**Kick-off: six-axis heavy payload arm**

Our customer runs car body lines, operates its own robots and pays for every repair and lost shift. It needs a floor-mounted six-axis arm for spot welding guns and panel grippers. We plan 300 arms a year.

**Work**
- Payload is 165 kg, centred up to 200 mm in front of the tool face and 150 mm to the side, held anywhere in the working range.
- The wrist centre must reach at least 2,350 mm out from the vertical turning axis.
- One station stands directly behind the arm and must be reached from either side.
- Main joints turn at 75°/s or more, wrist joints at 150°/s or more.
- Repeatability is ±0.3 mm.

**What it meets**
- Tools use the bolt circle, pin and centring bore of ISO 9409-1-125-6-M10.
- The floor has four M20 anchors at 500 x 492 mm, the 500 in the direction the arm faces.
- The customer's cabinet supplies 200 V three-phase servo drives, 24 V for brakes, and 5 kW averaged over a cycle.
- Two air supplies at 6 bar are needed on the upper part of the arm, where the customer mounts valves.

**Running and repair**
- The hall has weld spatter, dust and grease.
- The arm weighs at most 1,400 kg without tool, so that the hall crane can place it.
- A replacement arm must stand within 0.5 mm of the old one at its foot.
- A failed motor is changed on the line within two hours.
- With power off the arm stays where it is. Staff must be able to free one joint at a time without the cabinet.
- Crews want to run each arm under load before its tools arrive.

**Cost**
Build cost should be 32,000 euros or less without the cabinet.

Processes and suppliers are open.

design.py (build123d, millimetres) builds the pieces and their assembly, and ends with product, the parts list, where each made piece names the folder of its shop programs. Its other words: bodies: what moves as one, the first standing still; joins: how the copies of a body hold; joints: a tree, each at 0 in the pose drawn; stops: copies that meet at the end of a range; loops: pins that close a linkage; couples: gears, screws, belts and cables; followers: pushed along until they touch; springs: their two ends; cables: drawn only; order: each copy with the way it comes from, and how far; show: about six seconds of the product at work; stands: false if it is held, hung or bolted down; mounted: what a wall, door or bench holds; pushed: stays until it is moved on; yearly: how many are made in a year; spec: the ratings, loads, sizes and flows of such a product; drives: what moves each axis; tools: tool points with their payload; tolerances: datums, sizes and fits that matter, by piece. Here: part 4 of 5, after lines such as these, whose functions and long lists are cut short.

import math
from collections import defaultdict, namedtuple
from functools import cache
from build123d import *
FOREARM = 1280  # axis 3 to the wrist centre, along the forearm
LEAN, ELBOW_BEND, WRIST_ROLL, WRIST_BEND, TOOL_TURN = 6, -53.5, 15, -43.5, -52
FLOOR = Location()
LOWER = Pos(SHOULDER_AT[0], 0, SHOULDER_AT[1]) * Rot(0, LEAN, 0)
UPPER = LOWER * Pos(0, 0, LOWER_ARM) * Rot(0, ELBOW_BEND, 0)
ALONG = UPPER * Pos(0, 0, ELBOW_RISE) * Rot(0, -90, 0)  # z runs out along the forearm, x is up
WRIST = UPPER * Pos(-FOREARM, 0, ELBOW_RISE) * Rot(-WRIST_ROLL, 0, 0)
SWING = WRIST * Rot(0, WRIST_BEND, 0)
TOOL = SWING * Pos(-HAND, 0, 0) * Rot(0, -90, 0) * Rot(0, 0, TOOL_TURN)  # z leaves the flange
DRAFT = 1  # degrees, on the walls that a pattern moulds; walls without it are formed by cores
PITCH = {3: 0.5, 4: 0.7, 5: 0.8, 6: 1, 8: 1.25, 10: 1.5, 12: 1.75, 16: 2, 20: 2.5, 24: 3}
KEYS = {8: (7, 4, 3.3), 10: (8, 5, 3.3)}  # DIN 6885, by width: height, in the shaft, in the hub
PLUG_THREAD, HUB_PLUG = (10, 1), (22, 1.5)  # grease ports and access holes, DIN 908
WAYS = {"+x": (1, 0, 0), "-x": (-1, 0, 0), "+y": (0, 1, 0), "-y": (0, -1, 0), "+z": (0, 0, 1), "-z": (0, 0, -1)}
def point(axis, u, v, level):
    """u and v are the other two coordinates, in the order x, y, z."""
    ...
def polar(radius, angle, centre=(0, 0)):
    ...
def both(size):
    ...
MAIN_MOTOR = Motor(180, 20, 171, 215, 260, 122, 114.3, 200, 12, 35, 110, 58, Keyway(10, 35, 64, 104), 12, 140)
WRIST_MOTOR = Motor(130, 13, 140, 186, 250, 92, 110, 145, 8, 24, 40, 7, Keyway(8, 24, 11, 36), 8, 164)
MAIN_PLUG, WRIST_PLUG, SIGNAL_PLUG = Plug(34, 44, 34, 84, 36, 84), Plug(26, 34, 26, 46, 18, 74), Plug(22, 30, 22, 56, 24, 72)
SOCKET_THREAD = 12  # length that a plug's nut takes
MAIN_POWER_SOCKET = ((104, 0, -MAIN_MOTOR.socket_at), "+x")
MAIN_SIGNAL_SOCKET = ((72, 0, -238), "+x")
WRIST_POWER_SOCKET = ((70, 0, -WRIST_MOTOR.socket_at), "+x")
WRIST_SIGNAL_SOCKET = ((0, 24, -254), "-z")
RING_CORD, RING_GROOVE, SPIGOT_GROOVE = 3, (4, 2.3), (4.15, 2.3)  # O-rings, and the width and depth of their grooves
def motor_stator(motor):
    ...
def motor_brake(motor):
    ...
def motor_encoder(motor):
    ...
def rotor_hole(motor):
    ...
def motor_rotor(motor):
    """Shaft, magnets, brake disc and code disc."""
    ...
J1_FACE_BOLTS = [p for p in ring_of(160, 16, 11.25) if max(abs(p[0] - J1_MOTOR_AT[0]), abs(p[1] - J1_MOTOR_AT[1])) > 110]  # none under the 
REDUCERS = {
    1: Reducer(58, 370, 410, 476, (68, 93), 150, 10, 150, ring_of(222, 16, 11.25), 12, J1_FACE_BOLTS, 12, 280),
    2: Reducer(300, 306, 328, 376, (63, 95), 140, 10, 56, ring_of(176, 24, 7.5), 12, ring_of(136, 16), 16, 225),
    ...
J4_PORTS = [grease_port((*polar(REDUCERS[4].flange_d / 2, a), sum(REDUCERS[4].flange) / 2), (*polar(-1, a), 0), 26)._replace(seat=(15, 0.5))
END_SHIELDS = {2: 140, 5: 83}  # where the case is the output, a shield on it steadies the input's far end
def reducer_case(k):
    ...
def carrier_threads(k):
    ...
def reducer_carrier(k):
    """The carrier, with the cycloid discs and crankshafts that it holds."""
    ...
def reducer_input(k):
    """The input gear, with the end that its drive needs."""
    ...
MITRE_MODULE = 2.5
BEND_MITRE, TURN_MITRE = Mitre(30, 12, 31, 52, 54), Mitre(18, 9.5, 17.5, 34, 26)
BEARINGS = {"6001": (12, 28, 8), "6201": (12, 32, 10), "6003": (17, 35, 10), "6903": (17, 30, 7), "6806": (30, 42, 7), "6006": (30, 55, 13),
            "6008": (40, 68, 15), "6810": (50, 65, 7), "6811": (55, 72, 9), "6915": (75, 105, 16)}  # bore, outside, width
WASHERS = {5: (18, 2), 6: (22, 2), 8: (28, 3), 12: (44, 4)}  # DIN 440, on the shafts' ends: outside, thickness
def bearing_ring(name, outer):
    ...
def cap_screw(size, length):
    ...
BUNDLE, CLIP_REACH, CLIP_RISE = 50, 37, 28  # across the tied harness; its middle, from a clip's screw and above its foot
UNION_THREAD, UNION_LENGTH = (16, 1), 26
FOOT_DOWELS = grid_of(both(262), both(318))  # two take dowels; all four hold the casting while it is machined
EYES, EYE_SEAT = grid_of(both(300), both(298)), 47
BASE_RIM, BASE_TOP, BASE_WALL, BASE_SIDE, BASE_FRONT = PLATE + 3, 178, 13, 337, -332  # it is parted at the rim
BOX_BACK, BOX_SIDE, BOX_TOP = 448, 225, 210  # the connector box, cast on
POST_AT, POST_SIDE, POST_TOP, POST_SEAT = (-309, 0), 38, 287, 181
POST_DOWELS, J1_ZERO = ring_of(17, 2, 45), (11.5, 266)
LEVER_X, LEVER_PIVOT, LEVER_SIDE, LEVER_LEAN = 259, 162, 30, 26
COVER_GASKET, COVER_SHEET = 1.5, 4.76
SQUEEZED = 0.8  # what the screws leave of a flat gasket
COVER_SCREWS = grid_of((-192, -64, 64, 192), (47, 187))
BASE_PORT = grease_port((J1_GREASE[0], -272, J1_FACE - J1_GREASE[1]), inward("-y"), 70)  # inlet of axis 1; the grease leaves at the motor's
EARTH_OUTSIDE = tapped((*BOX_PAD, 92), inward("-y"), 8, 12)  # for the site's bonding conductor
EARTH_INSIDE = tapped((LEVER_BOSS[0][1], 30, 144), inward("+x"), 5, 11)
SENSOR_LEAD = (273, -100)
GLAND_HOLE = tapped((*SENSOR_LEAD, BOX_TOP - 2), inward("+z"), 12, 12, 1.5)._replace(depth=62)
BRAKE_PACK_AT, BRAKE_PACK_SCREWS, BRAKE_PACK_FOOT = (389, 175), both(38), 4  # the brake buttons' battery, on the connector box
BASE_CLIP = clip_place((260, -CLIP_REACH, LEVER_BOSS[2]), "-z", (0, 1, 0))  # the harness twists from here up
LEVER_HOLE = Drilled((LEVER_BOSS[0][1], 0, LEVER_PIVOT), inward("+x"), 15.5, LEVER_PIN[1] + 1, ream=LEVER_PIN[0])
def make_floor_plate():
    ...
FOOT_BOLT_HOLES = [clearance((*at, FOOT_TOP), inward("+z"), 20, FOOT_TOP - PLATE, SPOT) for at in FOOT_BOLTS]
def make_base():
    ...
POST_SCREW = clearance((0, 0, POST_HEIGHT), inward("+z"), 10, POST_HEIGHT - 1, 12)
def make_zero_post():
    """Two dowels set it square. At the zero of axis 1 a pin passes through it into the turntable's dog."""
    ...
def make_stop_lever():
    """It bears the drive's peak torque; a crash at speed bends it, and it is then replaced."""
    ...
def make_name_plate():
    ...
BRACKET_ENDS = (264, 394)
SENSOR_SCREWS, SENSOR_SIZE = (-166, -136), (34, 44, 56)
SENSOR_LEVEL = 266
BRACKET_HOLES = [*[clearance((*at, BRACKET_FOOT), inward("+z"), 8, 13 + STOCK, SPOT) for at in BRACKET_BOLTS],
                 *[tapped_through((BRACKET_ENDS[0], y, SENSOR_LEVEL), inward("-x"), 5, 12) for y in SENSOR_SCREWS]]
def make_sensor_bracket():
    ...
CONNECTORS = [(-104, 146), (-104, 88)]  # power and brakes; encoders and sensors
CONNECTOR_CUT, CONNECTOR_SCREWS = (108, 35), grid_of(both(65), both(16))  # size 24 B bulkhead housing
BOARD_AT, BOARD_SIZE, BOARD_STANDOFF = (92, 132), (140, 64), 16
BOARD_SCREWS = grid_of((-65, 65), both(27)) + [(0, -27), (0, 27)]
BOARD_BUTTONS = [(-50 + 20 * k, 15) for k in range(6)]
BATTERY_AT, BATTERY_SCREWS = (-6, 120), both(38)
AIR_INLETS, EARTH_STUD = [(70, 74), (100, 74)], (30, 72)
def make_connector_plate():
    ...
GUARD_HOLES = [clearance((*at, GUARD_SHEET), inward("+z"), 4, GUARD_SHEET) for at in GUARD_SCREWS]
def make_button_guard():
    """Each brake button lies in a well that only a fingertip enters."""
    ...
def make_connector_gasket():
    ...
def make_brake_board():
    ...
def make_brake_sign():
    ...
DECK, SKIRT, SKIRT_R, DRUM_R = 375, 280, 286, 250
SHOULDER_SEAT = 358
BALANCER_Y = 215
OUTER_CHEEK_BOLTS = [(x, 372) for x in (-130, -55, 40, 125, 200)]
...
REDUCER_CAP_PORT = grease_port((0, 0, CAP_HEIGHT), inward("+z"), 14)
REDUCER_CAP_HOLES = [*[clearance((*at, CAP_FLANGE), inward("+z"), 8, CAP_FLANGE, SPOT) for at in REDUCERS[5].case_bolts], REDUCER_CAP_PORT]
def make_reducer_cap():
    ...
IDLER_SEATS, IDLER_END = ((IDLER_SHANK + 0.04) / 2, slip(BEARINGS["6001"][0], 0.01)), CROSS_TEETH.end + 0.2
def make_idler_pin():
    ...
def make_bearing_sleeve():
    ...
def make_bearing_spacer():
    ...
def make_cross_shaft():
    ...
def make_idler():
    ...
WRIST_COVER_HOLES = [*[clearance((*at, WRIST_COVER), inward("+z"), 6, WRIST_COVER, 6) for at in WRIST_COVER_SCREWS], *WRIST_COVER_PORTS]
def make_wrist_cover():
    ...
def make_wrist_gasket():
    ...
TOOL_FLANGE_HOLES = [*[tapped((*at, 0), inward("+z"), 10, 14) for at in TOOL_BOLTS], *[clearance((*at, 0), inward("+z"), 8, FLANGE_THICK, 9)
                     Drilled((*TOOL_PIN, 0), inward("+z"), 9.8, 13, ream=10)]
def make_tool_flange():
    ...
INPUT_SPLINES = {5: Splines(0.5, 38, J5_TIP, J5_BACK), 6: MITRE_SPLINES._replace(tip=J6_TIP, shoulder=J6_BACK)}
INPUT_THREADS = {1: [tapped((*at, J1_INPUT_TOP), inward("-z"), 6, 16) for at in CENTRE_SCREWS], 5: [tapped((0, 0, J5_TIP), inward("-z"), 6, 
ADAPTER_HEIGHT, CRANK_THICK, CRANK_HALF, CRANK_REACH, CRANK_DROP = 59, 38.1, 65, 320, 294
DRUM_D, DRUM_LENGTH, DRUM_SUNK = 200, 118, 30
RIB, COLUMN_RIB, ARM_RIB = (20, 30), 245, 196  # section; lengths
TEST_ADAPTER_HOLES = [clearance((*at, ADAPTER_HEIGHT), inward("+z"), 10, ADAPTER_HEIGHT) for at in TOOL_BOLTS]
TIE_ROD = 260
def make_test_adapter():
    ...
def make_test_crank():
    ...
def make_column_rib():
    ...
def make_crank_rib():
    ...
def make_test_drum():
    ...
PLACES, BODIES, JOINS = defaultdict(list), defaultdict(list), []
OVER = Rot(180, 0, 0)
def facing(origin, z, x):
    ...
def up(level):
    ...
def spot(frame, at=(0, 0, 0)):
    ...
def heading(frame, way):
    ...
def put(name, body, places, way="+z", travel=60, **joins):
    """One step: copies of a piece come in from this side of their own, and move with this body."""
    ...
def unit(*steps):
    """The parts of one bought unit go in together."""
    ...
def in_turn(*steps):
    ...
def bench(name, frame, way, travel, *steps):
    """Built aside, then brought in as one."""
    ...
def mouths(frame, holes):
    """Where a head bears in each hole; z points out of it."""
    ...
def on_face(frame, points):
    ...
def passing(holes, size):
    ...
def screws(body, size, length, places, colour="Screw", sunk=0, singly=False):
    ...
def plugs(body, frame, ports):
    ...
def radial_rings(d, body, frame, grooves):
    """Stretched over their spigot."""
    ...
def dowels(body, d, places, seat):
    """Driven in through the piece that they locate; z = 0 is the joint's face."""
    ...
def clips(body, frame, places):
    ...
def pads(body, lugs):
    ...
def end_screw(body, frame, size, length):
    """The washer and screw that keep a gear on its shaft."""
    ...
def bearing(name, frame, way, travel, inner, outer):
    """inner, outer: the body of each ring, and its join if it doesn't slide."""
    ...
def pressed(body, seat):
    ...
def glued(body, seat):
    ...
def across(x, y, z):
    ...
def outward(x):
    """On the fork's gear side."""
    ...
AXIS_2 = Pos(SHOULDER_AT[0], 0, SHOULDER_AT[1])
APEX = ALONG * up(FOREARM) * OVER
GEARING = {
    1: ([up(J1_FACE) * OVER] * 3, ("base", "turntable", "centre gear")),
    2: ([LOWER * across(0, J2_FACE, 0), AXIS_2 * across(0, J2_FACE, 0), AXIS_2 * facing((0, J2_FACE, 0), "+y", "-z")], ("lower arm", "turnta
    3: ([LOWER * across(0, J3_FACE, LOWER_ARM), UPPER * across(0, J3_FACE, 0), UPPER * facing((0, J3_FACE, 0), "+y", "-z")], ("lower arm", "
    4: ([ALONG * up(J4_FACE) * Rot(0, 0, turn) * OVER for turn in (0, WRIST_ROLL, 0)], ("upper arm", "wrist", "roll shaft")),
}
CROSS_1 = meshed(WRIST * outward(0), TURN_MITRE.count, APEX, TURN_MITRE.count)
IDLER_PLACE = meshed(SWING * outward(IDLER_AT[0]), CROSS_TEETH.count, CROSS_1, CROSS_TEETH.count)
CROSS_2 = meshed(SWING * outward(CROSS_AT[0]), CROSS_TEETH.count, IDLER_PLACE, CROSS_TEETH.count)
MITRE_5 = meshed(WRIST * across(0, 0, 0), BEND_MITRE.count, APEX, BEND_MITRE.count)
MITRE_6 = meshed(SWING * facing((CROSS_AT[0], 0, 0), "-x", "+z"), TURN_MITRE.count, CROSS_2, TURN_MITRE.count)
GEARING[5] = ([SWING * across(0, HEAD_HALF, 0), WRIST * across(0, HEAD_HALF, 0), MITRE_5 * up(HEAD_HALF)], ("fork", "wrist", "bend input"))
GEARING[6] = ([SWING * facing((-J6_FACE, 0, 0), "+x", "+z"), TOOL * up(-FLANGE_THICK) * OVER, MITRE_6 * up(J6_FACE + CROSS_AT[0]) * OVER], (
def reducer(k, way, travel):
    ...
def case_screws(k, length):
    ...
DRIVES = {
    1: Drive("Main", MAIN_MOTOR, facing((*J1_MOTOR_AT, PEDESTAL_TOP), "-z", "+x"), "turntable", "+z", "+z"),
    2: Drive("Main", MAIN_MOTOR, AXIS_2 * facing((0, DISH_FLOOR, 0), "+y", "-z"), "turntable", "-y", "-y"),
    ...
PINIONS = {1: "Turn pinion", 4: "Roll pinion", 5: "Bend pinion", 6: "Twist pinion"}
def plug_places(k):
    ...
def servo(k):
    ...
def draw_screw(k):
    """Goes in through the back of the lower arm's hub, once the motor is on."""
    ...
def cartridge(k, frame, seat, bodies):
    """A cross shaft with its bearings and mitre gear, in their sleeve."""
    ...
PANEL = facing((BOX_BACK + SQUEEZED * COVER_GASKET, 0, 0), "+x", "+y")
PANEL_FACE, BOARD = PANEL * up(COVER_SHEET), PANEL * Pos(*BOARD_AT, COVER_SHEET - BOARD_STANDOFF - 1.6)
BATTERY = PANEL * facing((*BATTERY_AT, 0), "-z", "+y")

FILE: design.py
BRAKE_PACK = Pos(*BRAKE_PACK_AT, BOX_TOP - 2)
EARTH, UNIONS = PANEL * facing((*EARTH_STUD, 0), "-z", "-x"), on_face(PANEL_FACE, AIR_INLETS)
BASE_EARTH = facing(EARTH_INSIDE.at, "+x", "-y")
GUARD, POST = PANEL_FACE * Pos(*BOARD_AT, 0), Pos(*POST_AT, POST_SEAT)
LEVER = Pos(LEVER_X, 0, LEVER_PIVOT) * Rot(-LEVER_LEAN, 0, 0)
SENSOR = facing((BRACKET_ENDS[0], sum(SENSOR_SCREWS) / 2, SENSOR_LEVEL), "-x", "+z")
CLAMP = facing((CLAMP_AT[0], SHOULDER_WALL[0], CLAMP_AT[1]), "-y", "+x")
TIE_PLATE = facing((0, INNER_FACE + 2, 0), "-y", "+x")
EYE_PIN_PLACE = LOWER * across(LUG_ARM, HUB_BACK, 0)
TRUNNION_PLACES = [facing(point("y", *TRUNNION_AT, face), way, "+x") for face, way in ((INNER_FACE, "-y"), (OUTER_FACE, "+y"))]
SHELL_CAP = BALANCER * up(SHELL_MOUTH)
SPRING_SEAT, SPRINGS = ROD * up(-ROD_SHOULDER), dict(zip(("Core spring", "Inner spring", "Middle spring", "Outer spring"), reversed(NEST)))
SPRING_SEATS = {name: SPRING_SEAT * up(own.step * SPRING_STEP) for name, own in SPRINGS.items()}
AIR_ENDS = mouths(UPPER, AIR_PORTS)
AIR_OUTLETS = [end * up(-AIR_WALL) * OVER for end in AIR_ENDS]
FORK_COVER = SWING * outward(0) * up(CHEEK_OUTSIDE + SQUEEZED * WRIST_GASKET)
FORK_CAP = GEARING[5][0][0] * up(REDUCERS[5].flange[1])
CARRIER_SEATS = on_face(GEARING[5][0][1] * up(REDUCERS[5].length - 2), REDUCERS[5].face_bolts)
CRANK = TOOL * facing((0, CRANK_THICK / 2, 0), "-y", "+x")
DRUMS = [TOOL * facing((CRANK_REACH, side * CRANK_THICK / 2, CRANK_DROP), way, "+x") for side, way in ((-1, "-y"), (1, "+y"))]
RIB_OFF = both((CRANK_THICK + RIB[1]) / 2)

ORDER = in_turn(
    # base
    put("Floor plate", "base", FLOOR),
    put("Dowel 8x30", "base", on_face(up(4), FOOT_DOWELS[::3]), press="Floor plate-1"),
    bench("foot", FLOOR, "+z", 60, put("Base", "base", FLOOR), clips("base", FLOOR, [BASE_CLIP])),
    put("Foot bolt", "base", mouths(FLOOR, FOOT_BOLT_HOLES)),
    put("Eye bolt", "base", [Pos(x, y, EYE_SEAT) * Rot(0, 0, 45 if x * y > 0 else -45) for x, y in EYES], "+z", 35),
    put("Dowel 6x20", "base", on_face(POST * up(-10), POST_DOWELS), "+z", 15, press="Base-1"),
    put("Zero post", "base", POST, "+z", 35), screws("base", 10, 110, mouths(POST, [POST_SCREW]), sunk=12),
    put("Stop lever", "stop lever", LEVER, "+z", 110),
    put("Dowel 16x60", "base", facing(LEVER_HOLE.at, "-x", "+z"), "-z", 220, press="Base-1"),
    put("Earth lug", "base", BASE_EARTH, "+z", 160), screws("base", 5, 10, BASE_EARTH * up(1.2), "Black screw", 160),
    screws("base", 8, 10, mouths(FLOOR, [EARTH_OUTSIDE])),
    put("Name plate", "base", Pos(0, -BASE_SIDE, BASE_RIM) * Rot(-DRAFT, 0, 0) * facing((0, 0, -BASE_RIM), "-y", "+x"), glue="Base-1"),
    plugs("base", FLOOR, [BASE_PORT]), put("Cable gland", "base", mouths(FLOOR, [GLAND_HOLE]), "+z", 15),
    put("Brake pack", "base", BRAKE_PACK), screws("base", 5, 10, on_face(BRAKE_PACK * up(BRAKE_PACK_FOOT), [(x, 0) for x in BRAKE_PACK_SCREWS]), "Black screw"),
    bench("sensor", FLOOR, "+z", 60,
          put("Sensor bracket", "base", FLOOR), put("Zone sensor", "base", SENSOR),
          screws("base", 5, 30, on_face(SENSOR * up(20), [(0, y - sum(SENSOR_SCREWS) / 2) for y in SENSOR_SCREWS]), "Black screw")),
    screws("base", 8, 25, mouths(FLOOR, passing(BRACKET_HOLES, 8))),
    put("Connector gasket", "base", PANEL * up(-SQUEEZED * COVER_GASKET)),
    bench("panel", PANEL, "+z", 60,
          put("Connector plate", "base", PANEL),
          put("Standoff", "base", on_face(PANEL_FACE * Pos(*BOARD_AT, 0) * OVER, BOARD_SCREWS), "-z", 25, press="Connector plate-1"),
          put("Brake board", "base", BOARD, "-z"),
          put("Board screw", "base", on_face(BOARD * OVER, BOARD_SCREWS), "+z", 12),
          put("Battery", "base", BATTERY),
          screws("base", 4, 8, on_face(BATTERY * up(4), [(x, 0) for x in BATTERY_SCREWS]), "Black screw"),
          put("Earth lug", "base", EARTH, "+z", 15), screws("base", 5, 6, EARTH * up(1.2), "Black screw"),
          put("Connector", "base", on_face(PANEL_FACE, CONNECTORS)),
          screws("base", 4, 8, [place for at in CONNECTORS for place in on_face(PANEL_FACE * Pos(*at, 4), CONNECTOR_SCREWS)], "Black screw"),
          put("Button cap", "base", on_face(PANEL_FACE * Pos(*BOARD_AT, 0), BOARD_BUTTONS), "+z", 15, press="Connector plate-1"),
          put("Button guard", "base", GUARD), screws("base", 4, 10, mouths(GUARD, GUARD_HOLES), "Black screw"),
          put("Brake sign", "base", PANEL_FACE, glue="Connector plate-1"),
          put("Air union", "base", UNIONS, "+z", 35), put("Union nut", "base", [union * up(-COVER_SHEET) * OVER for union in UNIONS], "+z", 35)),
    screws("base", 6, 12, on_face(PANEL_FACE, COVER_SCREWS)),
    # axis 1
    reducer(1, "-z", 120), case_screws(1, 45),
    put("Centre gear", "centre gear", FLOOR),
    screws("centre gear", 6, 30, mouths(FLOOR, CENTRE_GEAR_HOLES), "Black screw"),
    put("Sleeve seal", "centre gear", up(CENTRE_TEETH.end - 14), "+z", 30, press="Centre gear-1"),  # its lip faces up, to the grease
    put("Turntable", "turntable", FLOOR, "+z", 100),
    screws("turntable", 12, 60, mouths(FLOOR, TURNTABLE_HOLES[:len(J1_FACE_BOLTS)]), sunk=DECK - J1_BOLT_SEAT, singly=True),
    put("Cable sleeve", "turntable", FLOOR, "+z", 200),
    screws("turntable", 6, 16, mouths(FLOOR, CABLE_SLEEVE_HOLES)),
    plugs("turntable", FLOOR, [PEDESTAL_PORT]),
    put("Shoulder", "turntable", FLOOR), dowels("turntable", 16, on_face(up(SHOULDER_SEAT), SHOULDER_DOWELS), "Turntable-1"),
    screws("turntable", 16, 45, mouths(FLOOR, [hole for hole in passing(SHOULDER_HOLES, 16) if hole.along[2]])),
    put("Inner cheek", "turntable", FLOOR), dowels("turntable", 12, on_face(up(DECK), INNER_CHEEK_DOWELS), "Turntable-1"),
    screws("turntable", 12, 35, mouths(FLOOR, passing(INNER_CHEEK_HOLES, 12))),
    put("Outer cheek", "turntable", FLOOR), dowels("turntable", 12, [Pos(*at, DECK) * OVER for at in OUTER_CHEEK_DOWELS], "Outer cheek-1"),
    screws("turntable", 12, 40, mouths(FLOOR, TURNTABLE_HOLES[-len(OUTER_CHEEK_BOLTS):])),
    clips("turntable", FLOOR, SHELF_CLIPS),
    pads("turntable", SHOULDER_LUGS),
    bench("clamp", CLAMP, "+z", 70,
          put("Harness clamp", "turntable", CLAMP), put("Clamp liner", "turntable", CLAMP * facing((0, LINER_LENGTH / 2, 0), "-y", "+x"), "-y", 70, glue="Harness clamp-1")),
    screws("turntable", 6, 12, on_face(CLAMP * up(CLAMP_SHEET), [(x, 0) for x in CLAMP_SCREWS])),
    put("Tie plate", "turntable", TIE_PLATE), screws("turntable", 6, 16, on_face(TIE_PLATE * up(TIE_SHEET), TIE_SCREWS)),
    plugs("turntable", FLOOR, [DISH_PORT]),
    # axis 2
    bench("arm", FLOOR, "+y", 200,
          put("Lower arm", "lower arm", LOWER),
          reducer(2, "-z", 80), case_screws(2, 55), reducer(3, "-z", 80), case_screws(3, 45),
          dowels("lower arm", 16, [LOWER * place * Pos(0, y, 0) for place in STOP_PLACES for y in STOP_DOWELS], "Lower arm-1"),
          put("Stop block", "lower arm", [LOWER * place for place in STOP_PLACES]),
          screws("lower arm", 12, 40, [seat for place in STOP_PLACES for seat in mouths(LOWER * place, STOP_BLOCK_HOLES)]),
          put("Eye spacer", "lower arm", LOWER * across(LUG_ARM, EYE_FACE, 0), "-z", 45, press="Lower arm-1"),
          plugs("lower arm", LOWER, ARM_PORTS), clips("lower arm", LOWER, ARM_CLIPS)),
    screws("turntable", 16, 55, mouths(FLOOR, [hole for hole in passing(SHOULDER_HOLES, 16) if hole.along[1]])),
    servo(2), draw_screw(2),
    # balancer
    bench("balancer", BALANCER, "+x", 400,
          put("Balancer shell", "balancer", BALANCER),
          *[put("Trunnion bush", "balancer", BALANCER * facing((0, side * SHELL_BOSS, 0), way, "+x"), "-z", 25, press="Balancer shell-1") for side, way in ((-1, "+y"), (1, "-y"))],
          put("Guide rod", "balancer", BALANCER * up(SHELL_BACK - 6), "+z", 560, press="Balancer shell-1"),
          bench("rod", ROD, "+z", 480,
                put("Balancer rod", "balancer rod", ROD),
                put("Guide bush", "balancer rod", ROD * up(-ROD_TAIL), "-z", 30, press="Balancer rod-1"),
                put("Piston", "balancer rod", SPRING_SEAT, "-z", 50)),
          *[put(name, "balancer", seat, "+z", 560) for name, seat in SPRING_SEATS.items()],
          bench("cap", SHELL_CAP, "+z", 120,
                put("Balancer cap", "balancer", SHELL_CAP), put("Rod bush", "balancer", SHELL_CAP * up(-16), press="Balancer cap-1")),
          screws("balancer", 10, 30, mouths(SHELL_CAP, BALANCER_CAP_HOLES)),
          bench("eye", ROD, "+z", 60,
                unit(put("Rod end body", "balancer rod", ROD), put("Rod end ball", "lower arm", ROD)), put("Rod nut", "balancer rod", ROD * up(-ROD_NOSE), "-z"))),
    *[put("Trunnion pin", "turntable", place, "+z", 60) + screws("turntable", 8, 20, mouths(place, TRUNNION_PIN_HOLES)) for place in TRUNNION_PLACES],
    put("Eye pin", "lower arm", EYE_PIN_PLACE, "+z", 110), screws("lower arm", 8, 20, mouths(EYE_PIN_PLACE, EYE_PIN_HOLES)),
    put("Breather", "balancer", mouths(BALANCER, VENTS), "+z", 20),
    servo(1),
    # axis 3
    bench("elbow", UPPER, "-y", 300,
          put("Elbow gearbox", "upper arm", UPPER), put("Elbow plate", "upper arm", UPPER, "+y"),
          dowels("upper arm", 16, [UPPER * across(x, ELBOW_HALF, z) for x, z in ELBOW_DOWELS], "Elbow gearbox-1"),
          screws("upper arm", 16, 50, mouths(UPPER, ELBOW_SIDE_HOLES)),
          pads("upper arm", [UPPER * lug for lug in ELBOW_LUGS]),
          put("Steady pin", "upper arm", DRIVES[4].frame * up(STEADY_AT - MOTOR_PLATE), "-z", 150, press="Elbow gearbox-1"),
          plugs("upper arm", UPPER, [*GEARBOX_PORTS, ELBOW_PORT]),
          clips("upper arm", UPPER, ELBOW_CLIPS),
          *[put("Air fitting", "upper arm", place, "+z", 15) for place in AIR_ENDS + AIR_OUTLETS]),
    screws("upper arm", 16, 70, mouths(UPPER, ELBOW_HUB_HOLES)),
    # the wrist's gears and the forearm
    bench("twist wheel", ALONG, "+z", 160,
          put("Twist wheel", "twist wheel", ALONG),
          bearing("6806", ALONG * up(WHEEL_STOP), "-z", 20, pressed("twist wheel", "Twist wheel-1"), ("upper arm",)),
          bearing("6006", ALONG * up(WHEEL_TEETH[5].start), "+z", 120, pressed("twist wheel", "Twist wheel-1"), ("bend wheel",))),
    bench("bend wheel", ALONG, "+z", 130,
          put("Bend wheel", "bend wheel", ALONG),
          *[bearing(name, ALONG * up(level), "+z", 140, pressed("bend wheel", "Bend wheel-1"), ("roll shaft",)) for name, level in (("6811", WHEEL_TEETH[4].start), ("6810", BEND_STEADY))]),
    bench("roll wheel", ALONG, "+z", 150,
          put("Roll wheel", "roll shaft", ALONG),
          bearing("6915", ALONG * up(FOREARM_BEARING), "+z", 140, pressed("roll shaft", "Roll wheel-1"), ("upper arm",)),
          put("Wheel spacer", "roll shaft", ALONG * up(FOREARM_STEADY - WHEEL_SPACER[2]), "+z", 130),
          bearing("6915", ALONG * up(FOREARM_STEADY), "+z", 100, pressed("roll shaft", "Roll wheel-1"), ("upper arm",))),
    bench("tube", ALONG, "+z", 150,
          put("Forearm", "upper arm", ALONG), radial_rings(FOREARM_PILOT, "upper arm", ALONG, [FOREARM_GROOVE]),
          put("Forearm seal", "upper arm", ALONG * up(FOREARM_SEAL + 14) * OVER, "+z", 90, press="Forearm-1")),
    screws("upper arm", 12, 40, mouths(ALONG, passing(FOREARM_HOLES, 12)), singly=True),
    put("Roll shaft", "roll shaft", ALONG, "+z", 650),
    reducer(4, "-z", 90), case_screws(4, 35), plugs("upper arm", GEARING[4][0][0], J4_PORTS),
    # axes 4 and 5
    put("Wrist body", "wrist", WRIST, "-x"), plugs("wrist", WRIST, HEAD_PORTS),
    *[put("Hard washer", "wrist", seat, "+z", 20) + screws("wrist", 10, 40, seat * up(2)) for seat in mouths(WRIST, passing(WRIST_BODY_HOLES, 10))],
    bench("middle shaft", ALONG, "+z", 1080,
          put("Bend shaft", "bend shaft", ALONG),
          bearing("6008", ALONG * up(BEND_BACK - 15), "+z", 50, pressed("bend shaft", "Bend shaft-1"), glued("wrist", "Wrist body-1")),
          put("Bend mitre", "bend shaft", APEX, "-z", 35), put("Circlip", "bend shaft", ALONG * up(CLIP_GROOVE[0]), "+z", 15)),
    bench("inner shaft", ALONG, "+z", 1080,
          put("Twist shaft", "twist shaft", ALONG),
          bearing("6903", ALONG * up(TWIST_BACK - 7), "+z", 30, pressed("twist shaft", "Twist shaft-1"), glued("bend shaft", "Bend shaft-1")),
          put("Twist mitre", "twist shaft", APEX, "-z", 30), end_screw("twist shaft", ALONG * up(FOREARM - TURN_MITRE.front), 5, 10)),
    put("Window cap", "wrist", WRIST * facing((HEAD_FRONT, 0, 0), "+x", "+z"), "-z", 25, press="Wrist body-1"),
    put("Swing housing", "fork", SWING, "-x", 220),
    bench("bend gearing", MITRE_5, "+z", 110,
          reducer(5, "+z", 60),
          put("Bend input mitre", "bend input", MITRE_5, "-z", 35), end_screw("bend input", MITRE_5 * up(BEND_MITRE.front) * OVER, 6, 16)),
    screws("wrist", 10, 85, CARRIER_SEATS, "Black screw"),
    cartridge(1, CROSS_1, "Wrist body-1", ("wrist", "cross shaft", "cross mitre")),
    put("Reducer cap", "fork", FORK_CAP), screws("fork", 8, 45, mouths(FORK_CAP, passing(REDUCER_CAP_HOLES, 8))), plugs("fork", FORK_CAP, [REDUCER_CAP_PORT]),
    # axis 6
    cartridge(2, CROSS_2, "Swing housing-1", ("fork", "front cross shaft", "front cross shaft")),
    put("Idler pin", "fork", IDLER_PLACE, "+z", 70, press="Swing housing-1"),
    bench("idler", IDLER_PLACE, "+z", 60,
          put("Idler", "idler", IDLER_PLACE),
          *[bearing("6001", IDLER_PLACE * up(level), way, 20, ("fork",), pressed("idler", "Idler-1")) for level, way in ((CROSS_TEETH.start, "-z"), (CROSS_TEETH.end - 8, "+z"))]),
    end_screw("fork", IDLER_PLACE * up(IDLER_END), 5, 10),
    put("Wrist gasket", "fork", FORK_COVER * up(-SQUEEZED * WRIST_GASKET)), put("Wrist cover", "fork", FORK_COVER),
    screws("fork", 6, 16, mouths(FORK_COVER, passing(WRIST_COVER_HOLES, 6))), plugs("fork", FORK_COVER, WRIST_COVER_PORTS),
    bench("twist gearing", MITRE_6, "+z", 70,
          reducer(6, "+z", 60),
          put("Twist mitre", "twist input", MITRE_6, "-z", 30), end_screw("twist input", MITRE_6 * up(TURN_MITRE.front) * OVER, 5, 10)),
    case_screws(6, 25), plugs("fork", SWING, [SWING_PORT]),
    put("Tool flange", "flange", TOOL), screws("flange", 8, 25, mouths(TOOL, passing(TOOL_FLANGE_HOLES, 8))),
    # the motors behind the elbow
    servo(6), servo(4), servo(5), servo(3), draw_screw(3),
    # test weight
    bench("crank", TOOL, "+z", 60,
          put("Test adapter", "flange", TOOL), put("Test crank", "flange", CRANK, "+y", weld="Test adapter-1"),
          put("Column rib", "flange", [TOOL * Pos(0, y, ADAPTER_HEIGHT) for y in RIB_OFF], weld="Test crank-1"),
          put("Crank rib", "flange", [TOOL * facing((RIB[0] / 2, y, CRANK_DROP), "+x", "+z") for y in RIB_OFF], "+x", weld="Test crank-1")),
    screws("flange", 10, 70, mouths(TOOL, TEST_ADAPTER_HOLES), "Black screw", singly=True),
    put("Tie rod", "flange", DRUMS[1] * up((TIE_ROD - CRANK_THICK) / 2), "+z", 170),
    *[put("Test drum", "flange", place, "+z", 130) + put("Drum nut", "flange", place * up(DRUM_LENGTH - DRUM_SUNK)) for place in DRUMS],
)


# ---------------------------------------------------------------- harness
FREE_SPAN = 130  # at least, where it twists across a joint


def corners(body, frame, *points):
    return [(body, (frame * Pos(*at)).position) for at in points]

def rounded(route):
    """Stations (body, point, direction) along a route whose corners are rounded as widely as its legs allow."""
    points = [at for _, at in route]
    legs = [b - a for a, b in zip(points, points[1:])]
    room = [leg.length * (1 if k in (0, len(legs) - 1) else 0.5) for k, leg in enumerate(legs)]
    stations = [(route[0][0], points[0], legs[0].normalized())]
    for k, (body, corner) in enumerate(route[1:-1]):
        into, out, lead = legs[k].normalized(), legs[k + 1].normalized(), min(room[k], room[k + 1])
        half = math.radians(into.get_angle(out)) / 2
        crown = corner + (out - into) * lead / (4 * math.cos(half / 2) ** 2)
        stations += [(body, corner - into * lead, into), *[(body, crown, (into + out).normalized())] * (half > 0.4), (body, corner + out * lead, out)]
    stations.append((route[-1][0], points[-1], legs[-1].normalized()))
    kept = stations[:1]
    for body, at, way in stations[1:-1]:
        if (at - kept[-1][1]).length > (12 if body == kept[-1][0] else FREE_SPAN):
            kept.append((body, at, way))
    return kept + stations[-1:] if (stations[-1][1] - kept[-1][1]).length > 12 else kept[:-1] + stations[-1:]


def clipped(body, frame, place, *along):
    """Corners on the line through a clip, so far from it."""
    return corners(body, frame * place, *[(CLIP_REACH, y, CLIP_RISE) for y in along])


# Up the middle of axis 1, over motor 1, under the trunnions, along the shelf, in a bow past axis 2, up inside the lower arm, in a bow over axis 3,
RISER = SHOULDER_WALL[0] - CLIP_RISE
TRUNK = rounded([
    *clipped("base", FLOOR, BASE_CLIP, 50, -50), *corners("base", FLOOR, (125, 0, 76), (0, 0, 76), (0, 0, 230)),
    *corners("turntable", FLOOR, (0, RISER, 420), (0, RISER, 700), (0, RISER, 830), (105, -12, 908), (262, 0, 908), (364, 5, 790), (364, 5, 660), (368, -10, 560), (366, -44, 392),
             (274, 40, 420), (272, 190, 404)),
    *clipped("turntable", FLOOR, SHELF_CLIPS[0], -87, 53), *clipped("turntable", FLOOR, SHELF_CLIPS[1], -60, 60, 320),
    *clipped("lower arm", LOWER, ARM_CLIPS[0], -100, 62), *corners("lower arm", LOWER, (-30, 196, 150), (-80, 186, 440), (-106, 262, 640), (-106, 314, 790)),
    *clipped("lower arm", LOWER, ARM_CLIPS[1], -100, 100),
    *corners("upper arm", UPPER, (-40, 470, 214)), *clipped("upper arm", UPPER, ELBOW_CLIPS[0], 115, -115), *clipped("upper arm", UPPER, ELBOW_CLIPS[1], -15, 133),
    *corners("upper arm", UPPER, (172, 10, -220))])


def carried(side):
    """The bundle's own cross direction at each station of the trunk."""
    sides = [side]
    for (_, _, before), (_, _, after) in zip(TRUNK, TRUNK[1:]):
        mitre = (before + after).normalized()
        sides.append(sides[-1] - mitre * (2 * sides[-1].dot(mitre)))
    return sides


TRUNK_FRAMES = [Plane(at, x_dir=side, z_dir=way).location for (_, at, way), side in zip(TRUNK, carried(Vector(0, 0, 1)))]


def station_near(frame, at):
    return min(range(len(TRUNK)), key=lambda k: (TRUNK[k][1] - (frame * Pos(*at)).position).length)


def cable(d, finish, stations):
    return {"d": d, "finish": finish, "through": [[body, [round(c, 2) for c in at], [round(c, 4) for c in way]] for body, at, way in stations]}


def lead(d, finish, seat, start, leaves, tail):
    """From the connector plate along its seat in the trunk, then its own way from the station at which it leaves."""
    run = [(body, (frame * Pos(*seat, 0)).position, way) for (body, _, way), frame in zip(TRUNK[:leaves + 1], TRUNK_FRAMES)]
    (_, first, _), (body, last, way) = run[0], run[-1]
    head = [*corners("base", PANEL, start, (*start[:2], start[2] - 50)), ("base", first + Vector(50, 0, 0)), ("base", first)]
    return cable(d, finish, rounded(head)[:-1] + run + rounded([(body, last), (body, last + way * 4 * d), *tail])[1:])


DECK_DROP, ELBOW_REAR, TRUNK_END = station_near(FLOOR, (367, -24, 492)), station_near(UPPER, (174, 128, -219)), len(TRUNK) - 1
Lead = namedtuple("Lead", "d seat leaves via")
POWER_LEADS = {
    1: Lead(14, polar(14, 0), DECK_DROP, [(335, -90, 385), (219, -147, 392)]),
    2: Lead(14, polar(14, 120), DECK_DROP, [(330, -50, 388), (150, -50, 392), (-70, -60, 392), (-70, -180, 420)]),
    3: Lead(14, polar(14, 240), TRUNK_END, []),
    4: Lead(12, polar(14, 300), TRUNK_END, [(156, -170, -190), (85, -205, 60)]),
    5: Lead(12, polar(14, 180), ELBOW_REAR, [(150, 68, -40), (205, 68, 185)]),
    6: Lead(12, polar(14, 60), TRUNK_END, [(146, -160, -185)]),
}
SIGNAL_LEADS = {
    1: Lead(6.5, polar(20, 330), DECK_DROP, [(340, -70, 395), (270, -130, 400), (225, -205, 450), (190, -190, 560)]),
    2: Lead(6.5, polar(20, 90), DECK_DROP, [(335, -62, 380), (150, -66, 384), (-56, -76, 384), (-90, -220, 420)]),
    3: Lead(6.5, polar(20, 270), TRUNK_END, [(165, -188, -160)]),
    4: Lead(6.5, polar(3.5, 240), TRUNK_END, [(166, -130, -175), (130, -135, 20), (165, -112, 160)]),
    5: Lead(6.5, polar(20, 150), TRUNK_END, [(180, -50, -130), (150, 20, 40)]),
    6: Lead(6.5, polar(20, 30), TRUNK_END, [(160, -100, -160)]),
}
AIR_LEADS = [Lead(8, polar(21, 210), TRUNK_END, [(165, -200, -215), (40, -236, -140), (-112, -232, -12)]),
             Lead(8, polar(3.9, 60), TRUNK_END, [(174, -214, -208), (46, -252, -126), (-112, -248, 12)])]
SOCKET_BACK = COVER_SHEET - 16


def motor_lead(k, kind, own, plug):
    body, (y, z) = DRIVES[k].body, CONNECTORS[kind]
    tail = corners(body, FLOOR if k < 3 else UPPER, *own.via) + corners(body, plug_places(k)[kind], (plug.leg + 2 * own.d, 0, plug.rise), (plug.leg, 0, plug.rise))
    return lead(own.d, "#8b8e90 plastic", own.seat, (y + 16 * (k - 3.5), z, SOCKET_BACK), own.leaves, tail)


def panel_wire(d, finish, *points):
    return cable(d, finish, rounded(corners("base", PANEL, *points)))


BOARD_END, BOARD_EDGE, PLUG_LEVEL = BOARD_AT[0] + BOARD_SIZE[0] / 2, BOARD_AT[1] - BOARD_SIZE[1] / 2, COVER_SHEET - BOARD_STANDOFF + 4


def brake_wire(k, x):
    """The cabinet's output and the brake's pair, to their plug on the board."""
    pin, level = (CONNECTORS[0][0] + 8 * k, CONNECTORS[0][1] + 12), -76 + 4 * k
    return panel_wire(3, "black rubber", (*pin, SOCKET_BACK), (*pin, level), (x, BOARD_EDGE - 12, level), (x, BOARD_EDGE - 12, PLUG_LEVEL), (x, BOARD_EDGE, PLUG_LEVEL))


def tie(frame, at):
    station = station_near(frame, at)
    ring = [TRUNK_FRAMES[station] * Rot(0, 0, 45 * k) * Pos(BUNDLE / 2 + 1.5, 0, 0) for k in range(9)]
    return cable(3, "black plastic", [(TRUNK[station][0], place.position, heading(place, "+y")) for place in ring])


# Behind shoulder and elbow the bundle is wrapped in aramid cloth against spatter, which is not drawn
CABLES = [
    *[motor_lead(k, 0, own, MAIN_PLUG if k < 4 else WRIST_PLUG) for k, own in POWER_LEADS.items()],
    *[motor_lead(k, 1, own, SIGNAL_PLUG) for k, own in SIGNAL_LEADS.items()],
    *[lead(own.d, "#2a4fa8 plastic", own.seat, (*inlet, COVER_SHEET - UNION_LENGTH), own.leaves, corners("upper arm", UPPER, *own.via) + corners("upper arm", end, (0, 0, 47), (0, 0, 20)))
      for own, inlet, end in zip(AIR_LEADS, AIR_INLETS, AIR_ENDS)],
    *[brake_wire(k, BOARD_AT[0] + u) for k, (u, _) in enumerate(BOARD_BUTTONS)],
    panel_wire(3.5, "black rubber", (-55, 152, SOCKET_BACK), (-55, 152, -44), (BOARD_END + 13, 136, -44), (BOARD_END + 13, 136, PLUG_LEVEL), (BOARD_END, 136, PLUG_LEVEL)),  # 24 V service supply
    panel_wire(3, "black rubber", (-55, 80, SOCKET_BACK), (-55, 80, -44), (BATTERY_AT[0], 100, -44), (BATTERY_AT[0], 100, -20)),  # battery
    cable(3.5, "black rubber", rounded([*corners("base", FLOOR, (*BRAKE_PACK_AT, BOX_TOP - 2), (*BRAKE_PACK_AT, 124)),
                                        *corners("base", PANEL, (BOARD_END + 13, 124, PLUG_LEVEL), (BOARD_END, 124, PLUG_LEVEL))])),  # the brake buttons' battery
    panel_wire(3, "#7fa02a plastic", (-55, 136, SOCKET_BACK), (-55, 136, -32), (-12, EARTH_STUD[1], -32), (-12, EARTH_STUD[1], -3), (EARTH_STUD[0] - 16, EARTH_STUD[1], -3)),  # earth of the plate
    cable(3, "#7fa02a plastic", rounded([*corners("base", PANEL, (-55, 144, SOCKET_BACK)), *corners("base", BASE_EARTH, (85, 0, 3), (16, 0, 3))])),  # earth of the base
    cable(4, "black rubber", rounded([*corners("base", PANEL, (-153, 98, SOCKET_BACK), (-153, 110, -110)),
                                      *corners("base", FLOOR, (*SENSOR_LEAD, 110), (*SENSOR_LEAD, 205), (*SENSOR_LEAD, 258), (247, -100, 258), (247, -129, 258))])),  # zone sensor
    *[tie(FLOOR, at) for at in ((14, -16, 823), (100, -12, 895), (310, 4, 850), (364, 5, 725), (366, 0, 610), (366, -16, 500), (320, 0, 406))],
    *[tie(UPPER, (175, y, -218)) for y in (128, 10)],
]


# ---------------------------------------------------------------- product
RED, BLACK = "#c8232c paint", "black paint"
IRON, STEEL, GEAR_STEEL, SHAFT_STEEL = "ductile iron", "mild steel S235", "case-hardening steel 16MnCr5", "alloy steel 42CrMo4"


def thread(male, d, pitch, start, end):
    return {"male": male, "d": d, "pitch": pitch, "from": [round(c, 3) for c in start], "to": [round(c, 3) for c in end]}


def stud(d, pitch, start, end):
    return thread(True, d, pitch, (0, 0, start), (0, 0, end))


def threads_of(holes):
    return [thread(False, hole.tap, hole.pitch or PITCH[hole.tap], hole.at, Vector(hole.at) + Vector(hole.along) * hole.tap_depth) for hole in holes if hole.tap]


def socket_thread(seat, plug):
    at, way = seat
    return thread(True, plug.thread, 1, at, Vector(at) + Vector(WAYS[way]) * SOCKET_THREAD)


def made(material, finish, *names):
    return {name: {"folder": name.lower().replace(" ", "_"), "material": material, "finish": finish} for name in names}


def bought(title, finish, material, grams, *threads):
    return {"bought": title, "finish": finish, "material": material, "grams": grams, **({"threads": list(threads)} if threads else {})}


def servo_parts(name, motor, title, kilograms, power, signal):
    parts = {"stator": [power] * (motor is MAIN_MOTOR), "brake": [power] * (motor is WRIST_MOTOR), "encoder": [signal], "rotor": threads_of([rotor_hole(motor)])}
    return {f"{name} motor {part}": bought(title, "steel" if part == "rotor" else BLACK, "steel", 1000 * kg, *threads) for (part, threads), kg in zip(parts.items(), kilograms)}


def reducer_parts(k, rated, kilograms):
    title = f"cycloidal reducer {REDUCERS[k].ratio}:1, {rated} N m, with main bearings and lip seal"
    parts = {"case": threads_of(J4_PORTS * (k == 4)), "carrier": threads_of(carrier_threads(k)), "input": threads_of(INPUT_THREADS.get(k, []))}
    return {f"Reducer {k} {part}": bought(title, RED if part == "case" else "steel", "steel", 1000 * kg, *threads) for (part, threads), kg in zip(parts.items(), kilograms)}


def bearing_parts(name, grams):
    bore, outside, width = BEARINGS[name]
    title = f"deep groove ball bearing {name}-2RS, {bore} x {outside} x {width}"
    return {f"Bearing {name} {ring}": bought(title, "steel", "bearing steel 100Cr6", round(grams * share)) if grams else {"bought": f"BEARING {name}"} for ring, share in (("inner", 0.3), ("outer", 0.7))}


def standard_parts(kind, describe):
    return {name: describe(name.split()[-1]) for name in PLACES if name.startswith(kind + " ")}


def key_part(size):
    width, length = map(int, size.split("x"))
    return bought(f"round-ended feather key {width} x {KEYS[width][0]} x {length}, C45", "steel", "steel C45", round(width * KEYS[width][0] * length * 0.0074, 1))


def washer_part(size):
    outside, thickness = WASHERS[int(size[1:])]
    return bought(f"washer DIN440 {size}, {outside} x {thickness}", "zinc steel", "steel", round(outside**2 * thickness * 0.0056, 1))


def plug_part(title, plug, grams):
    return bought(title, "black plastic", "aluminium", grams, thread(False, plug.thread, 1, (0, 0, 0), (0, 0, SOCKET_THREAD)))


def mitre_part(mitre, splines, grams):
    return bought(f"mitre gear module {MITRE_MODULE}, {mitre.count} teeth, hardened, bore splined to order {splines.module:g} x {splines.count}", "steel", GEAR_STEEL, grams)


ROD_END = "rod end M24 x 2, male, right-hand, bore 25, 68 kN"
PIECES = {
    **made(IRON, RED, "Base", "Sensor bracket", "Turntable", "Shoulder", "Inner cheek", "Outer cheek", "Lower arm", "Balancer shell", "Elbow plate", "Elbow gearbox", "Forearm", "Wrist body",
           "Swing housing", "Reducer cap"),
    **made("aluminium 6061-T6", RED, "Wrist cover"),
    **made(STEEL, RED, "Zero post", "Connector plate", "Button guard", "Harness clamp", "Tie plate", "Stop block", "Balancer cap"),
    **made(STEEL, "#2b2422 paint", "Floor plate"),
    **made(STEEL, BLACK, "Test adapter", "Test crank", "Column rib", "Crank rib", "Test drum"),
    **made("steel C45", "steel", "Piston", "Bearing sleeve", "Bearing spacer", "Wheel spacer", "Eye spacer"),
    **made("steel C45", RED, "Tool flange", "Cable sleeve"),
    **made(SHAFT_STEEL, "steel", "Balancer rod", "Guide rod", "Roll shaft", "Bend shaft", "Twist shaft", "Idler pin"),
    **made(SHAFT_STEEL, RED, "Trunnion pin", "Eye pin", "Stop lever"),
    **made(GEAR_STEEL, "steel", "Centre gear", *PINIONS.values(), "Roll wheel", "Bend wheel", "Twist wheel", "Cross shaft", "Idler"),
    **made("spring steel", "blackened steel", *SPRINGS),
    **made("rubber NBR", "black rubber", "Connector gasket", "Wrist gasket", "Clamp liner"),
    **made("aluminium 5052-H32", "aluminium", "Name plate", "Brake sign"),
    **made("FR4", "green", "Brake board"),
    **made(SHAFT_STEEL, "steel", "Steady pin"),
    **servo_parts("Main", MAIN_MOTOR, "AC servo motor 200 V 5 kW, 24 N m, with 24 V brake and absolute encoder", (14, 3.5, 1, 5.5),
                  socket_thread(MAIN_POWER_SOCKET, MAIN_PLUG), socket_thread(MAIN_SIGNAL_SOCKET, SIGNAL_PLUG)),
    **servo_parts("Wrist", WRIST_MOTOR, "AC servo motor 200 V 2 kW, 9.5 N m, with 24 V brake and absolute encoder", (5.8, 1.6, 0.6, 2),
                  socket_thread(WRIST_POWER_SOCKET, WRIST_PLUG), socket_thread(WRIST_SIGNAL_SOCKET, SIGNAL_PLUG)),
    **reducer_parts(1, 4900, (30, 58, 7)), **reducer_parts(2, 5400, (19, 45, 2)), **reducer_parts(3, 4900, (16, 39, 2)),
    **reducer_parts(4, 980, (5.5, 11, 1.5)), **reducer_parts(5, 980, (7, 7.5, 0.5)), **reducer_parts(6, 600, (2.7, 4.4, 0.4)),
    **{name: part for size, grams in (("6001", 0), ("6201", 0), ("6003", 0), ("6903", 0), ("6806", 24), ("6006", 116), ("6008", 190), ("6810", 52), ("6811", 83), ("6915", 360))
       for name, part in bearing_parts(size, grams).items()},
    **standard_parts("Screw", lambda size: {"bought": f"ISO4762 {size}", "finish": RED}),
    **standard_parts("Black screw", lambda size: {"bought": f"ISO4762 {size}", "finish": "blackened steel"}),
    **standard_parts("O-ring", lambda bore: {"bought": f"ORING {bore}x{RING_CORD}"}),
    **standard_parts("Dowel", lambda size: {"bought": f"ISO2338 {size}"}),
    **standard_parts("Key", key_part),
    **standard_parts("Washer", washer_part),
    "Foot bolt": {"bought": "ISO4017 M20x40", "finish": "blackened steel"},
    "Hard washer": {"bought": "ISO7089 M10", "finish": RED},  # 300 HV, on the wrist's flange, where no cutter reaches
    "Motor washer": {"bought": "ISO7089 M8", "finish": "blackened steel"},  # 300 HV
    "Standoff": {"bought": f"STANDOFF M3x{BOARD_STANDOFF}"},
    "Board screw": {"bought": "ISO7045 M3x6"},
    "Rod nut": {"bought": "ISO4035 M24x2"},
    "Tie rod": {"bought": f"ROD M20x{TIE_ROD}", "finish": "blackened steel"},
    "Drum nut": {"bought": "ISO4032 M20", "finish": "blackened steel"},
    "Eye bolt": bought("eye bolt DIN580 M16, 700 kg, steel C15E, zinc-plated", "zinc steel", "steel", 273, stud(16, 2, 0, -27)),
    "Grease plug": bought("screw plug DIN908 M10x1, steel, hexagon socket 5", RED, "steel", 7.3, stud(*PLUG_THREAD, 0, -8)),
    "Air fitting": bought("push-in fitting for 8 mm tube, M10 x 1", "nickel", "brass", 18, stud(*PLUG_THREAD, 0, -8)),
    "Breather": bought("breather M12 x 1.5 with sintered bronze filter", "nickel", "brass", 18, stud(12, 1.5, 0, -9)),
    "Hub plug": bought("screw plug DIN908 M22x1.5, steel, hexagon socket 10", RED, "steel", 53, stud(*HUB_PLUG, 0, -14)),
    "Stop pad": bought("polyurethane buffer 58 x 36 x 20 on a steel plate, 95 Shore A, for two M6", "#5a1a16 rubber", "rubber", 95),
    "Air union": bought("bulkhead push-in union for 8 mm tube, M16 x 1", "nickel", "brass", 42, stud(*UNION_THREAD, 0, -UNION_LENGTH)),
    "Union nut": bought("bulkhead nut M16 x 1, 19 across flats", "nickel", "brass", 5, thread(False, *UNION_THREAD, (0, 0, 0), (0, 0, 5))),
    "Harness clip": bought("rubber-lined pipe clip DIN 3016, 50 x 15, for M6", "zinc steel", "steel", 32),
    "Cable gland": {"bought": "GLAND M12", "finish": "black plastic"},
    "Button cap": bought("rubber sealing cap with plunger for a push button, for a 7 mm hole", "black rubber", "rubber", 0.4),
    "Earth lug": bought("ring terminal M5, 4 mm2, with teeth that cut the paint", "tin", "copper", 2),
    "Rod end body": bought(ROD_END, "zinc steel", "steel", 481, stud(*EYE_THREAD, -37, -94)),
    "Rod end ball": bought(ROD_END, "steel", "steel", 169),
    "Trunnion bush": bought("steel-backed PTFE collar bush, 40 x 44 x 16", "steel", "steel", 41),
    "Rod bush": bought("wrapped composite bush 40 x 44 x 40", "steel", "steel", 79),
    "Guide bush": bought("wrapped composite bush 20 x 23 x 20", "steel", "steel", 15),
    "Sleeve seal": bought("rotary shaft seal 100 x 120 x 12, type A, nbr", "black rubber", "rubber", 65),
    "Forearm seal": bought("rotary shaft seal 75 x 95 x 10, type A, nbr", "black rubber", "rubber", 42),
    "Window cap": bought("sealing cap 80 x 6, steel with nbr", "black rubber", "rubber", 45),
    "Circlip": bought("shaft circlip DIN 471 40 x 1.75, groove 37.5 x 1.85", "blackened steel", "spring steel", 6) | {"flexible": True},
    "Bend mitre": mitre_part(BEND_MITRE, SOCKETS[5], 230), "Bend input mitre": mitre_part(BEND_MITRE, INPUT_SPLINES[5], 380), "Twist mitre": mitre_part(TURN_MITRE, MITRE_SPLINES, 85),
    "Main power plug": plug_part("angled motor plug, 4 + 2 poles, 46 A", MAIN_PLUG, 260),
    "Wrist power plug": plug_part("angled motor plug, 4 + 2 poles, 23 A", WRIST_PLUG, 140),
    "Signal plug": plug_part("angled encoder plug, 10 poles", SIGNAL_PLUG, 90),
    "Connector": bought("heavy-duty bulkhead connector, size 24 B, with six modules of 10 to 40 A", "grey paint", "aluminium", 420),
    "Battery": bought("encoder backup battery pack 3.6 V, primary, with fuse", "black plastic", "ABS", 70),
    "Brake pack": bought("brake-release battery pack 24 V, 1.4 Ah, lithium, primary, with fuse, in a sealed housing", "grey paint", "aluminium", 400),
    "Zone sensor": bought("inductive block sensor 24 V, 8 mm", "black plastic", "PBT-GF30", 140),
}
for name, planned in {"Balancer rod": [stud(*PISTON_THREAD, PISTON_SEAT - 5, -ROD_TAIL)], "Piston": [thread(False, *PISTON_THREAD, (0, 0, PISTON_HUB), (0, 0, -PISTON_THICK))]}.items():
    PIECES[name]["threads"] = planned


def hinge(name, on, moves, frame, way):
    return {"name": name, "type": "hinge", "on": on, "moves": moves, "at": spot(frame), "axis": heading(frame, way)}


def main_axis(k, on, moves, frame, way, limits):
    """While it runs through its range, the brakes hold the other five."""
    held = {f"axis {other}": 0 for other in DRIVES if other != k}
    return {**hinge(f"axis {k}", on, moves, frame, way), "range": [limit - POSE[k - 1] for limit in limits], "after": held}


def spindle(body, on, frame):
    return hinge(body, on, body, frame, "+z")


def geared(follows, drive, ratio, one, other, **how):
    return {"follows": follows, "drive": drive, "ratio": ratio, "between": [one, other], **how}


def reduced(k, follows, sense):
    return geared(follows, f"axis {k}", sense * REDUCERS[k].ratio, f"Reducer {k} input-1", f"Reducer {k} {'case' if k in END_SHIELDS else 'carrier'}-1", unit=True)


def drive(k, rated, peak, speed, **coupled):
    order = (2, 1, 3) if k < 4 else (6, 4, 5)
    return {"joint": f"axis {k}", "by": [f"{DRIVES[k].name} motor {part}-{order.index(k) + 1}" for part in ("stator", "rotor")], "rated": rated, "peak": peak, "speed": speed, "brake": True, **coupled}


def move(seconds, *angles):
    """To these angles of axes 1 to 6, counted from upright, level and straight."""
    return {"move": {f"axis {k + 1}": angle - pose for k, (angle, pose) in enumerate(zip(angles, POSE))}, "seconds": seconds}


POSE = (0, LEAN, ELBOW_BEND, WRIST_ROLL, WRIST_BEND, TOOL_TURN)
ROD_PLACES = [(Vector(spot(AXIS_2 * Rot(0, angle, 0), (LUG_ARM, BALANCER_Y, 0))) - TRUNNION).length - EYE_REACH for angle in range(J2_RANGE[0] - OVERTRAVEL, J2_RANGE[1])]
ROD_STROKE = [round(min(ROD_PLACES) - 0.05, 1), round(max(ROD_PLACES), 1)]

if __name__ == "__main__":
    assembly = Compound(children=[
        PLACES["Base"][0] * make_base(),  # Base-1
        PLACES["Sensor bracket"][0] * make_sensor_bracket(),  # Sensor bracket-1
        PLACES["Turntable"][0] * make_turntable(),  # Turntable-1
        PLACES["Shoulder"][0] * make_shoulder(),  # Shoulder-1
        PLACES["Inner cheek"][0] * make_inner_cheek(),  # Inner cheek-1
        PLACES["Outer cheek"][0] * make_outer_cheek(),  # Outer cheek-1
        PLACES["Lower arm"][0] * make_lower_arm(),  # Lower arm-1
        PLACES["Balancer shell"][0] * make_balancer_shell(),  # Balancer shell-1
        PLACES["Elbow plate"][0] * make_elbow_plate(),  # Elbow plate-1
        PLACES["Elbow gearbox"][0] * make_elbow_gearbox(),  # Elbow gearbox-1
        PLACES["Forearm"][0] * make_forearm(),  # Forearm-1
        PLACES["Wrist body"][0] * make_wrist_body(),  # Wrist body-1
        PLACES["Swing housing"][0] * make_swing_housing(),  # Swing housing-1
        PLACES["Reducer cap"][0] * make_reducer_cap(),  # Reducer cap-1
        PLACES["Wrist cover"][0] * make_wrist_cover(),  # Wrist cover-1
        PLACES["Zero post"][0] * make_zero_post(),  # Zero post-1
        PLACES["Connector plate"][0] * make_connector_plate(),  # Connector plate-1
        PLACES["Button guard"][0] * make_button_guard(),  # Button guard-1
        PLACES["Harness clamp"][0] * make_harness_clamp(),  # Harness clamp-1
        PLACES["Tie plate"][0] * make_tie_plate(),  # Tie plate-1
        *[place * make_stop_block() for place in PLACES["Stop block"]],  # Stop block
        PLACES["Balancer cap"][0] * make_balancer_cap(),  # Balancer cap-1
        PLACES["Floor plate"][0] * make_floor_plate(),  # Floor plate-1
        PLACES["Test adapter"][0] * make_test_adapter(),  # Test adapter-1
        PLACES["Test crank"][0] * make_test_crank(),  # Test crank-1
        *[place * make_column_rib() for place in PLACES["Column rib"]],  # Column rib
        *[place * make_crank_rib() for place in PLACES["Crank rib"]],  # Crank rib
        *[place * make_test_drum() for place in PLACES["Test drum"]],  # Test drum
        PLACES["Piston"][0] * make_piston(),  # Piston-1
        *[place * make_bearing_sleeve() for place in PLACES["Bearing sleeve"]],  # Bearing sleeve
        *[place * make_bearing_spacer() for place in PLACES["Bearing spacer"]],  # Bearing spacer
        PLACES["Wheel spacer"][0] * make_wheel_spacer(),  # Wheel spacer-1
        PLACES["Eye spacer"][0] * make_eye_spacer(),  # Eye spacer-1
        PLACES["Tool flange"][0] * make_tool_flange(),  # Tool flange-1
        PLACES["Cable sleeve"][0] * make_cable_sleeve(),  # Cable sleeve-1
        PLACES["Balancer rod"][0] * make_balancer_rod(),  # Balancer rod-1
        PLACES["Guide rod"][0] * make_guide_rod(),  # Guide rod-1
        PLACES["Roll shaft"][0] * make_roll_shaft(),  # Roll shaft-1
        PLACES["Bend shaft"][0] * make_bend_shaft(),  # Bend shaft-1
        PLACES["Twist shaft"][0] * make_twist_shaft(),  # Twist shaft-1
        PLACES["Idler pin"][0] * make_idler_pin(),  # Idler pin-1
        *[place * make_trunnion_pin() for place in PLACES["Trunnion pin"]],  # Trunnion pin
        PLACES["Eye pin"][0] * make_eye_pin(),  # Eye pin-1
        PLACES["Stop lever"][0] * make_stop_lever(),  # Stop lever-1
        PLACES["Centre gear"][0] * make_centre_gear(),  # Centre gear-1
        PLACES["Turn pinion"][0] * make_turn_pinion(),  # Turn pinion-1
        PLACES["Roll pinion"][0] * make_roll_pinion(),  # Roll pinion-1
        PLACES["Bend pinion"][0] * make_bend_pinion(),  # Bend pinion-1
        PLACES["Twist pinion"][0] * make_twist_pinion(),  # Twist pinion-1
        PLACES["Roll wheel"][0] * make_roll_wheel(),  # Roll wheel-1
        PLACES["Bend wheel"][0] * make_bend_wheel(),  # Bend wheel-1
        PLACES["Twist wheel"][0] * make_twist_wheel(),  # Twist wheel-1
        *[place * make_cross_shaft() for place in PLACES["Cross shaft"]],  # Cross shaft
        PLACES["Idler"][0] * make_idler(),  # Idler-1
        PLACES["Core spring"][0] * make_core_spring(),  # Core spring-1
        PLACES["Inner spring"][0] * make_inner_spring(),  # Inner spring-1
        PLACES["Middle spring"][0] * make_middle_spring(),  # Middle spring-1
        PLACES["Outer spring"][0] * make_outer_spring(),  # Outer spring-1
        PLACES["Connector gasket"][0] * make_connector_gasket(),  # Connector gasket-1
        PLACES["Wrist gasket"][0] * make_wrist_gasket(),  # Wrist gasket-1
        PLACES["Clamp liner"][0] * make_clamp_liner(),  # Clamp liner-1
        PLACES["Name plate"][0] * make_name_plate(),  # Name plate-1
        PLACES["Brake sign"][0] * make_brake_sign(),  # Brake sign-1
        PLACES["Brake board"][0] * make_brake_board(),  # Brake board-1
        PLACES["Steady pin"][0] * make_steady_pin(),  # Steady pin-1
        *[place * motor_stator(MAIN_MOTOR) for place in PLACES["Main motor stator"]],  # Main motor stator
        *[place * motor_brake(MAIN_MOTOR) for place in PLACES["Main motor brake"]],  # Main motor brake
        *[place * motor_encoder(MAIN_MOTOR) for place in PLACES["Main motor encoder"]],  # Main motor encoder
        *[place * motor_rotor(MAIN_MOTOR) for place in PLACES["Main motor rotor"]],  # Main motor rotor
        *[place * motor_stator(WRIST_MOTOR) for place in PLACES["Wrist motor stator"]],  # Wrist motor stator
        *[place * motor_brake(WRIST_MOTOR) for place in PLACES["Wrist motor brake"]],  # Wrist motor brake
        *[place * motor_encoder(WRIST_MOTOR) for place in PLACES["Wrist motor encoder"]],  # Wrist motor encoder
        *[place * motor_rotor(WRIST_MOTOR) for place in PLACES["Wrist motor rotor"]],  # Wrist motor rotor
        PLACES["Reducer 1 case"][0] * reducer_case(1),  # Reducer 1 case-1
        PLACES["Reducer 1 carrier"][0] * reducer_carrier(1),  # Reducer 1 carrier-1
        PLACES["Reducer 1 input"][0] * reducer_input(1),  # Reducer 1 input-1
        PLACES["Reducer 2 case"][0] * reducer_case(2),  # Reducer 2 case-1
        PLACES["Reducer 2 carrier"][0] * reducer_carrier(2),  # Reducer 2 carrier-1
        PLACES["Reducer 2 input"][0] * reducer_input(2),  # Reducer 2 input-1
        PLACES["Reducer 3 case"][0] * reducer_case(3),  # Reducer 3 case-1
        PLACES["Reducer 3 carrier"][0] * reducer_carrier(3),  # Reducer 3 carrier-1
        PLACES["Reducer 3 input"][0] * reducer_input(3),  # Reducer 3 input-1
        PLACES["Reducer 4 case"][0] * reducer_case(4),  # Reducer 4 case-1
        PLACES["Reducer 4 carrier"][0] * reducer_carrier(4),  # Reducer 4 carrier-1
        PLACES["Reducer 4 input"][0] * reducer_input(4),  # Reducer 4 input-1
        PLACES["Reducer 5 case"][0] * reducer_case(5),  # Reducer 5 case-1
        PLACES["Reducer 5 carrier"][0] * reducer_carrier(5),  # Reducer 5 carrier-1
        PLACES["Reducer 5 input"][0] * reducer_input(5),  # Reducer 5 input-1
        PLACES["Reducer 6 case"][0] * reducer_case(6),  # Reducer 6 case-1
        PLACES["Reducer 6 carrier"][0] * reducer_carrier(6),  # Reducer 6 carrier-1
        PLACES["Reducer 6 input"][0] * reducer_input(6),  # Reducer 6 input-1
        *[place * bearing_ring("6001", outer=False) for place in PLACES["Bearing 6001 inner"]],  # Bearing 6001 inner
        *[place * bearing_ring("6001", outer=True) for place in PLACES["Bearing 6001 outer"]],  # Bearing 6001 outer
        PLACES["Bearing 6201 inner"][0] * bearing_ring("6201", outer=False),  # Bearing 6201 inner-1
        PLACES["Bearing 6201 outer"][0] * bearing_ring("6201", outer=True),  # Bearing 6201 outer-1
        *[place * bearing_ring("6003", outer=False) for place in PLACES["Bearing 6003 inner"]],  # Bearing 6003 inner
        *[place * bearing_ring("6003", outer=True) for place in PLACES["Bearing 6003 outer"]],  # Bearing 6003 outer
        PLACES["Bearing 6903 inner"][0] * bearing_ring("6903", outer=False),  # Bearing 6903 inner-1
        PLACES["Bearing 6903 outer"][0] * bearing_ring("6903", outer=True),  # Bearing 6903 outer-1
        PLACES["Bearing 6806 inner"][0] * bearing_ring("6806", outer=False),  # Bearing 6806 inner-1
        PLACES["Bearing 6806 outer"][0] * bearing_ring("6806", outer=True),  # Bearing 6806 outer-1
        PLACES["Bearing 6006 inner"][0] * bearing_ring("6006", outer=False),  # Bearing 6006 inner-1
        PLACES["Bearing 6006 outer"][0] * bearing_ring("6006", outer=True),  # Bearing 6006 outer-1
        PLACES["Bearing 6008 inner"][0] * bearing_ring("6008", outer=False),  # Bearing 6008 inner-1
        PLACES["Bearing 6008 outer"][0] * bearing_ring("6008", outer=True),  # Bearing 6008 outer-1
        PLACES["Bearing 6810 inner"][0] * bearing_ring("6810", outer=False),  # Bearing 6810 inner-1
        PLACES["Bearing 6810 outer"][0] * bearing_ring("6810", outer=True),  # Bearing 6810 outer-1
        *[place * bearing_ring("6811", outer=False) for place in PLACES["Bearing 6811 inner"]],  # Bearing 6811 inner
        *[place * bearing_ring("6811", outer=True) for place in PLACES["Bearing 6811 outer"]],  # Bearing 6811 outer
        *[place * bearing_ring("6915", outer=False) for place in PLACES["Bearing 6915 inner"]],  # Bearing 6915 inner
        *[place * bearing_ring("6915", outer=True) for place in PLACES["Bearing 6915 outer"]],  # Bearing 6915 outer
        *[place * cap_screw(6, 12) for place in PLACES["Screw M6x12"]],  # Screw M6x12
        PLACES["Screw M10x110"][0] * cap_screw(10, 110),  # Screw M10x110-1
        PLACES["Screw M8x10"][0] * cap_screw(8, 10),  # Screw M8x10-1
        *[place * cap_screw(8, 25) for place in PLACES["Screw M8x25"]],  # Screw M8x25
        *[place * cap_screw(12, 45) for place in PLACES["Screw M12x45"]],  # Screw M12x45
